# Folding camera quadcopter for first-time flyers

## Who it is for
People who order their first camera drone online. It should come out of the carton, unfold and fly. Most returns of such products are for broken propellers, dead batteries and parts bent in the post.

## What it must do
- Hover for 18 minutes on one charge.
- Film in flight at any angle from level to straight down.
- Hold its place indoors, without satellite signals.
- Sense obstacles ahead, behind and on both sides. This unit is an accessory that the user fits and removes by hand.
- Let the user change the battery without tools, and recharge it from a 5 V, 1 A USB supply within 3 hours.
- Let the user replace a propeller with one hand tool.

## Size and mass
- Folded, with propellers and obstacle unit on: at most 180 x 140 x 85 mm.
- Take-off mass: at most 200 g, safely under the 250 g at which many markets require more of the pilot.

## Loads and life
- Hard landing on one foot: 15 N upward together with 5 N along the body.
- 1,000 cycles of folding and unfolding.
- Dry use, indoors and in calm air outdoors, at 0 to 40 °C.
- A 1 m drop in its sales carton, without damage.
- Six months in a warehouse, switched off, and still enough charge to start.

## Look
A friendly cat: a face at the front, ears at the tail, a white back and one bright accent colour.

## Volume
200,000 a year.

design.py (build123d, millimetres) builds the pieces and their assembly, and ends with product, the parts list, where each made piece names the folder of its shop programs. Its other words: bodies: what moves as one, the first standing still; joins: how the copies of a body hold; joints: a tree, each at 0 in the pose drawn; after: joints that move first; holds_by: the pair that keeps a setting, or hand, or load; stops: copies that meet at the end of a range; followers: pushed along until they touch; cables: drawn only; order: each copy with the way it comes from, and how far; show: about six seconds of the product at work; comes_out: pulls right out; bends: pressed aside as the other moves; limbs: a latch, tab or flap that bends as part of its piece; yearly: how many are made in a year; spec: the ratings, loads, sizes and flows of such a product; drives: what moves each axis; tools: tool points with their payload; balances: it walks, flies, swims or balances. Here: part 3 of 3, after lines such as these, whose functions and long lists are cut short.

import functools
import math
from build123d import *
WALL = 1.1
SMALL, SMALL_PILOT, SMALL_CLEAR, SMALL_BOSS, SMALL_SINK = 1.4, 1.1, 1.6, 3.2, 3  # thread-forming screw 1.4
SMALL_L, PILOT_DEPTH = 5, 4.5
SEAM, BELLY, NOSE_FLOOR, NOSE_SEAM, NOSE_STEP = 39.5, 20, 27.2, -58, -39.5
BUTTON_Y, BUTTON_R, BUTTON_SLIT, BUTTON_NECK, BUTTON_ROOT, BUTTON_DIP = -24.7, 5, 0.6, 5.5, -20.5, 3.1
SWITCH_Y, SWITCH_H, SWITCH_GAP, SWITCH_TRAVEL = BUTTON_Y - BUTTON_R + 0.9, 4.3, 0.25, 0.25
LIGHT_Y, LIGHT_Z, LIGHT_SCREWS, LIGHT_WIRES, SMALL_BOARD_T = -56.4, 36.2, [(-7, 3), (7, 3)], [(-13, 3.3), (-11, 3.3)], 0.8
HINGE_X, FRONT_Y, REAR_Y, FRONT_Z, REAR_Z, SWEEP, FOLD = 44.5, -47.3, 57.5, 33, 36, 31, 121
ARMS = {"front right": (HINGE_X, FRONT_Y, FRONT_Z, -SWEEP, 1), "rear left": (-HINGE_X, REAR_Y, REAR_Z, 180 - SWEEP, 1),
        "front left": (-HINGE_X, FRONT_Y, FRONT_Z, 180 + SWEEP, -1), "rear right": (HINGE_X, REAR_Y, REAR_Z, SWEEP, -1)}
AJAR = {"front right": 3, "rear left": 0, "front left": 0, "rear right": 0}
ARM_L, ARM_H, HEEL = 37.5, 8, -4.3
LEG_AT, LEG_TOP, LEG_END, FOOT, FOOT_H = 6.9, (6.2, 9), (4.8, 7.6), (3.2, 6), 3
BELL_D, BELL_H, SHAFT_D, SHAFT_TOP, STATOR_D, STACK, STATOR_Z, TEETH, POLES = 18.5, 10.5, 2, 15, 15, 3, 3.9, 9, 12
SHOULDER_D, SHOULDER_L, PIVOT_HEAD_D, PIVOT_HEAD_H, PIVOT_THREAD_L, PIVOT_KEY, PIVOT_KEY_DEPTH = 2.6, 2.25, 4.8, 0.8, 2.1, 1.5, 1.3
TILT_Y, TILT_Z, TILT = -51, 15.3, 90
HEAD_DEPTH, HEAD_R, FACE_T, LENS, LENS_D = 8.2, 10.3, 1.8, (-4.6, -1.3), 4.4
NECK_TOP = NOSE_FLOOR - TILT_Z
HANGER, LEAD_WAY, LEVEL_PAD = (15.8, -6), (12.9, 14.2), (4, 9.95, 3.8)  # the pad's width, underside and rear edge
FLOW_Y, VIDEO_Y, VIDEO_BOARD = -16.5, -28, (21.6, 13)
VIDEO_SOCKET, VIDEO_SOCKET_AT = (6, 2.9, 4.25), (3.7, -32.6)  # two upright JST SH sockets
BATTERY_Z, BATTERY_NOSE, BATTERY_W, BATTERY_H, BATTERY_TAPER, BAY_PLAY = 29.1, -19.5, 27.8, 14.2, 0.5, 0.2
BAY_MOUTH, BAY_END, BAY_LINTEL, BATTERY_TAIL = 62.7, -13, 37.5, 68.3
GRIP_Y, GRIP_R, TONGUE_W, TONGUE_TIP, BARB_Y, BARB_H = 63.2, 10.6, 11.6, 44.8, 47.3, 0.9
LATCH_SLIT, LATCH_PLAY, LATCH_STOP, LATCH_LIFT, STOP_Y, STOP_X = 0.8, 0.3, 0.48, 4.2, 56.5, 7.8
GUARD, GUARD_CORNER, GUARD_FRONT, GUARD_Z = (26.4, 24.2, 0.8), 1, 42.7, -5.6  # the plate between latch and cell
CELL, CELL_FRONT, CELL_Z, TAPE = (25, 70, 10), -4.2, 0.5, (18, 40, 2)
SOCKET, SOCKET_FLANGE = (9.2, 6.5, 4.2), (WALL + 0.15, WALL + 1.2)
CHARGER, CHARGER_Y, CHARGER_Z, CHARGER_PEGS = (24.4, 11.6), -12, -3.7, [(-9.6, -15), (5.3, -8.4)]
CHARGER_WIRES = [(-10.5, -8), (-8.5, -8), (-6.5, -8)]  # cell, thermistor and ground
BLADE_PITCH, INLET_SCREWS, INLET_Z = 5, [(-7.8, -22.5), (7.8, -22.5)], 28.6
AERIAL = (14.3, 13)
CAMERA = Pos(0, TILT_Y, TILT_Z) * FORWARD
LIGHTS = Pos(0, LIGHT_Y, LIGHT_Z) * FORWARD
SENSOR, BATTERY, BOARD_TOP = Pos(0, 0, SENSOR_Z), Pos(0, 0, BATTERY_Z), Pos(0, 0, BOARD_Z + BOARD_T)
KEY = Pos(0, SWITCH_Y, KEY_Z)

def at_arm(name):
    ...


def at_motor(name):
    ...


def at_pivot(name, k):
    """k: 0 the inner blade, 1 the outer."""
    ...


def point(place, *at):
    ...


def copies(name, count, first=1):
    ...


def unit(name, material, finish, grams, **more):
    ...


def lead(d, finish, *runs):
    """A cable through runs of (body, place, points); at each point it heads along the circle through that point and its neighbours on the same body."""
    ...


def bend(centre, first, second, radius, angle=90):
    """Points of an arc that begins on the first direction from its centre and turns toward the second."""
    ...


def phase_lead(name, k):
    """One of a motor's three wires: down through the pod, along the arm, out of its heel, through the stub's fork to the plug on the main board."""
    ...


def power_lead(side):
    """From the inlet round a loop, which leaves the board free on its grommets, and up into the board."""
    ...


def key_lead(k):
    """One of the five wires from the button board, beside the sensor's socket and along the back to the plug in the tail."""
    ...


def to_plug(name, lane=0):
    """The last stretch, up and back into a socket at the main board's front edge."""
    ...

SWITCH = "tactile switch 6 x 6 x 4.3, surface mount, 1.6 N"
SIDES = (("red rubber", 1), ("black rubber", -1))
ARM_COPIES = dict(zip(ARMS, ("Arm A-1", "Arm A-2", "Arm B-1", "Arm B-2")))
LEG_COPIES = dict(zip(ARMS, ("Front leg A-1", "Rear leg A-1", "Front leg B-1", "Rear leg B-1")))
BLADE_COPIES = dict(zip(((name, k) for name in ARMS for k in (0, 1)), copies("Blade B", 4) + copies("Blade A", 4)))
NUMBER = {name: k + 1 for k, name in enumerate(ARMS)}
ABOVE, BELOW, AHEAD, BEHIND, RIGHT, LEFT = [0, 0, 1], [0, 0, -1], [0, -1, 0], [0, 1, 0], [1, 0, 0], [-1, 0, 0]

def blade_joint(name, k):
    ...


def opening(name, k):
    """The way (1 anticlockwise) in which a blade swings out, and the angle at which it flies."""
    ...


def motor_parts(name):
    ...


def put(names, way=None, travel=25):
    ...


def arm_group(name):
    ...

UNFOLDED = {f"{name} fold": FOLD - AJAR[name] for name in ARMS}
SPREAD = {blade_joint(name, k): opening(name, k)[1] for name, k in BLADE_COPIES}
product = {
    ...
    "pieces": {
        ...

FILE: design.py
        "Switch body": unit(SWITCH, "pa6", "black plastic", 0.25),
        "Switch button": unit(SWITCH, "pom", "grey plastic", 0.09),
        "Cell": unit("lithium polymer pouch cell 102570, 3.7 V, 1800 mAh, 15 C, with protection board and thermistor", "foil pouch, lithium polymer", "silver foil", 36),
        "Cell tape": unit("double-sided foam tape 18 x 40 x 2", "foam", "black foam", 0.1),
        "Battery socket": unit("battery connector socket, 2 blades, 20 A", "brass and PA6", "black plastic", 0.6),
        "Battery inlet": unit("battery connector plug, 2 blades, 20 A", "brass and PA6", "black plastic", 0.7),
        "Grommet": unit("silicone grommet 4.2 x 3, 1 mm panel", "silicone", "#b9cfdc rubber", 0.08),
        "Wire clamp": unit("self-adhesive wire clip for three wires of 1", "silicone", "black rubber", 0.05),
        "Barometer foam": unit("self-adhesive open-cell foam pad 5.5 x 5.5 x 4", "foam", "black foam", 0.01),
        **{f"{name} screw": {"bought": f"TAPPING {SMALL}x{SMALL_L}"} for name in ("Cover", "Button", "Light", "Nose", "Leg", "Gimbal", "Hanger", "Camera", "Belly", "Inlet")},
        "Body screw": {"bought": "TAPPING 1.7x6"},
        "Motor screw": {"bought": "ISO7045 M1.6x3"},
        "Board screw": unit("washer-head tapping screw 1.4 x 4, cross recess", "steel", "zinc steel", 0.15,
                            threads=[{"male": True, "d": SMALL, "pitch": -0.63, "from": [0, 0, 0], "to": [0, 0, -4]}]),
    },
    "bodies": {
        "frame": ["Lower body-1"],
        **{f"{name} arm": [ARM_COPIES[name], LEG_COPIES[name], f"Wire clamp-{n}", *motor_parts(name)[0], *copies("Motor screw", 3, 3 * n - 2), *copies("Leg screw", 2, 2 * n - 1)] for name, n in NUMBER.items()},
        **{f"{name} rotor": [*motor_parts(name)[1], *copies("Blade screw", 2, 2 * n - 1)] for name, n in NUMBER.items()},
        **{blade_joint(*key): [copy] for key, copy in BLADE_COPIES.items()},
        "camera": ["Camera front-1", "Camera back-1", "Camera face-1", "Front camera-1", "Tilt shaft-1", *copies("Camera screw", 2)],
        "battery": ["Battery tray-1", "Battery lid-1", "Cell guard-1", "Cell-1", "Cell tape-1", "Charger board-1", "Battery socket-1"],
        "switch": ["Switch button-1"],
    },
    "joins": [
        *[[copy, "Upper body-1", "glue"] for copy in ("Ear trim-1", "Right ear insert-1", "Left ear insert-1")],
        *[[copy, "Lower body-1", "press"] for copy in copies("Hinge clip", 4)],
        *[[copy, "Main board-1", "snap"] for copy in copies("Grommet", 4)],
        *[[copy, "Nose-1", "glue"] for copy in copies("Eye lens", 2) + copies("Lamp lens", 2)],
        *[[f"Wire clamp-{n}", ARM_COPIES[name], "glue"] for name, n in NUMBER.items()],  # these, the foam pad and the cell's tape are self-adhesive
        ["Camera face-1", "Camera front-1", "glue"], ["Front camera-1", "Camera front-1", "glue"],
        ["Video module-1", "Belly cover-1", "glue"], ["Bottom camera-1", "Belly cover-1", "glue"],
        ["Switch body-1", "Button board-1", "solder"], ["Sensor socket-1", "Button board-1", "solder"], ["Barometer foam-1", "Main board-1", "glue"],
        *[[copy, "Sensor board-1", "solder"] for copy in ["Sensor header-1", *copies("Infrared emitter", 4)]],
        ["Sensor top-1", "Sensor base-1", "glue"], ["Sensor cap-1", "Sensor base-1", "glue"], ["Sensor dome-1", "Sensor top-1", "glue"], ["Sensor base-1", "Top cover-1", "snap"],
        ["Battery lid-1", "Battery tray-1", "weld"],  # by ultrasound
        ["Cell tape-1", "Battery tray-1", "glue"], ["Cell-1", "Cell tape-1", "glue"], ["Cell guard-1", "Battery tray-1", "glue"],
    ],
    "joints": [
        *[{"name": f"{name} fold", "type": "hinge", "on": "frame", "moves": f"{name} arm", "at": point(at_arm(name), 0, 0, ARM_H / 2), "axis": [0, 0, -ARMS[name][4]],
           "range": [-AJAR[name], FOLD - AJAR[name]], "holds_by": [f"Hinge clip-{n}", LEG_COPIES[name]]} for name, n in NUMBER.items()],
        *[{"name": f"{name} rotor", "type": "hinge", "on": f"{name} arm", "moves": f"{name} rotor", "at": point(at_motor(name), 0, 0, BELL_H / 2), "axis": [0, 0, ARMS[name][4]],  # its reaction holds the arm open
           "after": {**UNFOLDED, **{blade_joint(name, k): SPREAD[blade_joint(name, k)] for k in (0, 1)}}} for name in ARMS],
        *[{"name": blade_joint(name, k), "type": "hinge", "on": f"{name} rotor", "moves": blade_joint(name, k), "at": point(at_pivot(name, k), 0, 0, SHOULDER_L / 2),
           "axis": [0, 0, opening(name, k)[0]], "range": [0, 180], "after": UNFOLDED, "holds_by": "load"} for name, k in BLADE_COPIES],
        {"name": "camera tilt", "type": "hinge", "on": "frame", "moves": "camera", "at": [0, TILT_Y, TILT_Z], "axis": [1, 0, 0], "range": [0, TILT]},
        {"name": "battery", "type": "slide", "on": "frame", "moves": "battery", "at": [0, 20, BATTERY_Z], "axis": BEHIND, "range": [0, 90], "comes_out": True,
         "after": {"battery latch": LATCH_LIFT}, "holds_by": ["Battery tray-1", "Lower body-1"]},
        {"name": "switch", "type": "slide", "on": "frame", "moves": "switch", "at": point(KEY, 0, 0, SWITCH_H), "axis": BELOW, "range": [0, SWITCH_TRAVEL]},
    ],
    "limbs": [
        {"name": "battery latch", "of": "Battery tray-1", "box": [[-TONGUE_W / 2 - 0.1, TONGUE_TIP - 0.1, -10], [TONGUE_W / 2 + 0.1, BAY_MOUTH - 0.1, GUARD_Z - LATCH_STOP + 0.05]],
         "at": [0, BAY_MOUTH - 0.1, BELLY + WALL / 2], "axis": [-1, 0, 0], "range": [0, LATCH_LIFT]},
        {"name": "power button", "of": "Top cover-1", "box": [[-BUTTON_R - 0.1, BUTTON_Y - BUTTON_R - 0.1, 50], [BUTTON_R + 0.1, BUTTON_ROOT, 57]],
         "at": [0, BUTTON_ROOT, 54.3], "axis": [1, 0, 0], "range": [0, BUTTON_DIP]},
    ],
    "followers": [{"joint": "switch", "between": ["Switch button-1", "power button"], "toward": -1}],
    "bends": [[f"Hinge clip-{n}", LEG_COPIES[name]] for name, n in NUMBER.items()],
    "stops": [
        *[{"joint": f"{name} fold", "at": end - AJAR[name], "between": [ARM_COPIES[name], "Lower body-1"]} for name in ARMS for end in (0, FOLD)],
        {"joint": "camera tilt", "at": 0, "between": ["Camera front-1", "Gimbal front-1"]},
        {"joint": "camera tilt", "at": TILT, "between": ["Camera back-1", "Gimbal back-1"]},
        {"joint": "battery", "at": 0, "between": ["Battery tray-1", "Lower body-1"]},
    ],
    "drives": [  # a rotor's speed is that without load; it hovers at half of it, with 0.005 N m
        *[{"joint": f"{name} rotor", "by": [f"Motor stator-{n}", f"Motor bell-{n}"], "rated": 0.008, "peak": 0.011, "speed": 70000, "brake": False} for name, n in NUMBER.items()],
        {"joint": "camera tilt", "by": ["Tilt motor-1", "Tilt shaft-1"], "rated": 0.003, "peak": 0.01, "speed": 200, "brake": False},  # behind its 36 ohm resistor
    ],
    "tools": [{"on": "Front camera-1", "at": point(CAMERA, *LENS, HEAD_DEPTH), "payload_kg": 0}],
    "balances": True,

    # Rails. VBAT: the cell, 3.7 V, 6 A in hover and 16 A at most, through its protection board, the blade connector and two 20 AWG silicone wires to the main board.
    #   VSW: VBAT behind the master switch, two transistors that the power button latches on; it feeds the four bridges, the video module, the lights and the tilt driver.
    #   +3V3: a 600 mA regulator on the same latch; it feeds the flight processor, inertial sensor, barometer, radio and obstacle sensor.
    #   +3V3_ESC: a second regulator on the same latch; it feeds the four speed controllers. Switched off, the drone draws microamperes.
    #   Charging: 5 V from micro USB to a step-down charger in the battery, 0.9 A for two hours, by three wires to the cell and its thermistor.
    # Each rotor: its own controller and three-phase bridge of 4 A on the main board, by three wires through the hinge and a keyed plug; commutation by back-EMF, no encoder or brake.
    # Tilt motor: an H-bridge on the main board, by two wires through the right cheek. It has no encoder: it runs onto its stop at either end, and is timed between them.
    #   A resistor holds its stall torque to 0.01 N m.
    # Cameras: the video module, by a round and a flat lead; a four-core lead joins it to the main board. Lights: two wires, red on pin 1 (VSW) and black on pin 2, switched by the processor, which blinks them for its state.
    # Power button and obstacle sensor: the button board, by five wires and a plug.
    # There is no stop button: a long press on the power button, or the processor's watchdog, drops the latch, and the master switch cuts all four bridges.
    # Each lead ends at the mouth of its socket; the crimped plugs are not drawn
    "cables": [
        *[phase_lead(name, k) for name in ARMS for k in range(3)],
        *[lead(1.8, colour, ("frame", Pos(), power_lead(side))) for colour, side in SIDES],
        *[lead(0.6, colour + " rubber", ("frame", Pos(), key_lead(k))) for k, colour in enumerate(("white", "red", "yellow", "black", "orange"))],
        *[lead(1.8, colour, ("battery", BATTERY, [(side * BLADE_PITCH / 2, y, z) for y, z in ((CELL_FRONT, CELL_Z), (BATTERY_NOSE + SOCKET[1], 2.1))])) for colour, side in SIDES],
        *[lead(0.6, colour, ("battery", BATTERY, [(x, CELL_FRONT, CELL_Z), *bend((x, y + 2.5, CELL_Z - 2.5), ABOVE, AHEAD, 2.5), (x, y, CHARGER_Z + SMALL_BOARD_T)]))
          for colour, (x, y) in zip(("red rubber", "white rubber", "black rubber"), CHARGER_WIRES)],
        *[lead(0.5, colour, ("frame", CAMERA, [(sum(LEAD_WAY) / 2, y, -1.5 + 0.3 * side) for y in (2.5, NECK_TOP, NECK_TOP + 3)]),
               ("frame", Pos(), [(11 + 0.5 * side, -46.8, 35.5), *to_plug("tilt", 0.5 * side)])) for colour, side in SIDES],
        *[lead(0.6, colour, ("frame", LIGHTS, [(x, y, 0), (x, y, -2)]), ("frame", Pos(), [(-10.5 - 0.7 * side, -49.5, 36.6), (-9 - 0.5 * side, -46, 36.6), *to_plug("lights", -0.5 * side)]))
          for (colour, side), (x, y) in zip(SIDES, LIGHT_WIRES)],
        lead(1, "grey rubber", ("camera", CAMERA, bend((LENS[0] - 3.6, LENS[1], HEAD_DEPTH - WALL - 3.2), RIGHT, BELOW, 3.6, 45)),
             ("frame", CAMERA, [*bend((3.1 - sum(LEAD_WAY) / 2, 1.4, -0.2), AHEAD, LEFT, 3.1), (-sum(LEAD_WAY) / 2, 9, -1.8), (-sum(LEAD_WAY) / 2, NECK_TOP, -2)]),
             ("frame", Pos(), [(-13.3, -48.6, 29), (-12.3, -46.9, 30.7), (-10.4, -44, 30.7), (-8.3, -40.8, 29.7), (-5.4, -36.4, 28.3), (-4, -33.3, 25.3), (-VIDEO_SOCKET_AT[0], VIDEO_SOCKET_AT[1], BELLY + 0.5)])),
        lead(1, "grey rubber", ("frame", Pos(), [(*VIDEO_SOCKET_AT, BELLY + 0.5), (3.3, -33, 24.5), (0.9, -36, 28.6), (0, -39.8, 32), (0, -43.5, 36), *to_plug("video")])),
        lead(0.4, "#c8862a plastic", ("frame", Pos(), [(3.2, FLOW_Y, 17.8), (5.5, FLOW_Y - 0.5, 17.8), (8, -20, 17.6), (8, -23, 17)])),
        lead(0.8, "grey rubber", ("frame", Pos(), [(-10.5, -25.5, 17.5), (-13, -23.5, 17.8), (-13.5, -18, 18), (-12, -13.8, 18)])),  # Wi-Fi aerial
        lead(0.8, "grey rubber", ("frame", BOARD_TOP * Pos(*AERIAL), [(0, 0, 0), (0, 0, 1.5), (-2, 3, 5), (-6, 14, 6), (-8, 26, 6)])),  # 2.4 GHz aerial
    ],
    "order": [
        put("Lower body-1"),
        # The camera closes round its gear motor and the gimbal round the camera, so that each lead is laid into an open half
        {"group": "camera front", "steps": [put("Camera front-1"), put("Front camera-1", BEHIND), put("Camera face-1", AHEAD)]},
        {"group": "camera", "steps": [put("Camera back-1"), put(["Tilt motor-1", "Tilt shaft-1"], AHEAD), put("@camera front", AHEAD), put(copies("Camera screw", 2), BEHIND)]},
        {"group": "gimbal", "steps": [put("Gimbal back-1"), put("@camera", AHEAD), put("Gimbal front-1", AHEAD), put(copies("Gimbal screw", 2), AHEAD)]},
        put("@gimbal", BELOW), put(copies("Hanger screw", 2), ABOVE),
        # The video module's sockets stand in the belly's window, and are plugged from inside the open body
        {"group": "belly", "steps": [put("Belly cover-1"), put(["Video module-1", "Bottom camera-1"], ABOVE)]},
        put("@belly", BELOW), put(copies("Belly screw", 2), BELOW),
        {"group": "nose", "steps": [put("Nose-1"), put(copies("Eye lens", 2) + copies("Lamp lens", 2), BEHIND), put("Light board-1", BEHIND), put(copies("Light screw", 2), BEHIND)]},
        put("@nose", AHEAD), put(copies("Nose screw", 2), ABOVE),
        # The inlet's leads are soldered to the board on the bench; the board stands aside on them while the inlet is screwed down
        {"group": "main board", "steps": [put("Main board-1"), put("Barometer foam-1", ABOVE), put(copies("Grommet", 4), ABOVE)]},
        put("Battery inlet-1", ABOVE), put(copies("Inlet screw", 2), ABOVE),
        put("@main board", ABOVE), put(copies("Board screw", 4), ABOVE),
        put(copies("Hinge clip", 4), ABOVE),
        *[step for name in ARMS for step in (arm_group(name), put(f"@{name}", ABOVE, 50))],
        {"group": "button board", "steps": [put("Button board-1"), put(["Switch body-1", "Switch button-1"], ABOVE), put("Sensor socket-1", ABOVE)]},
        {"group": "top", "steps": [put("Upper body-1"), put("Ear trim-1", ABOVE), put(["Right ear insert-1", "Left ear insert-1"], ABOVE), put("Top cover-1", ABOVE),
                                   put(copies("Cover screw", 4), BELOW), put("@button board", BELOW), put(copies("Button screw", 4), BELOW)]},
        put("@top", ABOVE, 40), put(copies("Body screw", 6), BELOW, 40),
        *[put([copy for (name, k), copy in BLADE_COPIES.items() if k == which], ABOVE) for which in (1, 0)], put(copies("Blade screw", 8), ABOVE),
        {"group": "sensor board", "steps": [put("Sensor board-1"), put("Sensor header-1", BELOW), put(copies("Infrared emitter", 4), ABOVE)]},
        {"group": "sensor top", "steps": [put("Sensor top-1"), put("Sensor dome-1", BELOW)]},
        {"group": "sensor", "steps": [put("Sensor base-1"), put("@sensor board", ABOVE, 30), put("@sensor top", ABOVE), put("Sensor cap-1", AHEAD)]},
        put("@sensor", ABOVE),
        # Cell, charger and socket are wired on the bench and laid in together; the lid traps the socket
        {"group": "battery", "steps": [put("Battery tray-1"), put(["Cell guard-1", "Cell tape-1"], ABOVE), put(["Cell-1", "Charger board-1", "Battery socket-1"], ABOVE), put("Battery lid-1", ABOVE)]},
        put("@battery", BEHIND, 100),
    ],
    "show": [
        {"move": UNFOLDED, "seconds": 1.5},
        {"move": SPREAD, "seconds": 0.8},
        {"move": {"power button": BUTTON_DIP}, "light": True, "seconds": 0.3},
        {"move": {"power button": 0, "camera tilt": TILT, **{f"{name} rotor": 1440 for name in ARMS}}, "seconds": 2, "steady": True},
        {"move": {"camera tilt": 0, **{f"{name} rotor": 2880 for name in ARMS}}, "seconds": 2, "steady": True},
    ],
    "spec": {"grams": 187, "size": [None, None, 77], "volts": 3.7, "watts": 23, "run_hours": 0.23,  # height and loads are estimates; watts are those of hover
             "loads": [{"on": LEG_COPIES[name], "newtons": newtons, "way": way, "at": point(at_arm(name), ARM_L + LEG_AT, 0, -ARMS[name][2])}  # a hard landing on one foot
                       for name in ("front left", "rear right") for newtons, way in ((15, ABOVE), (5, AHEAD))]},
}
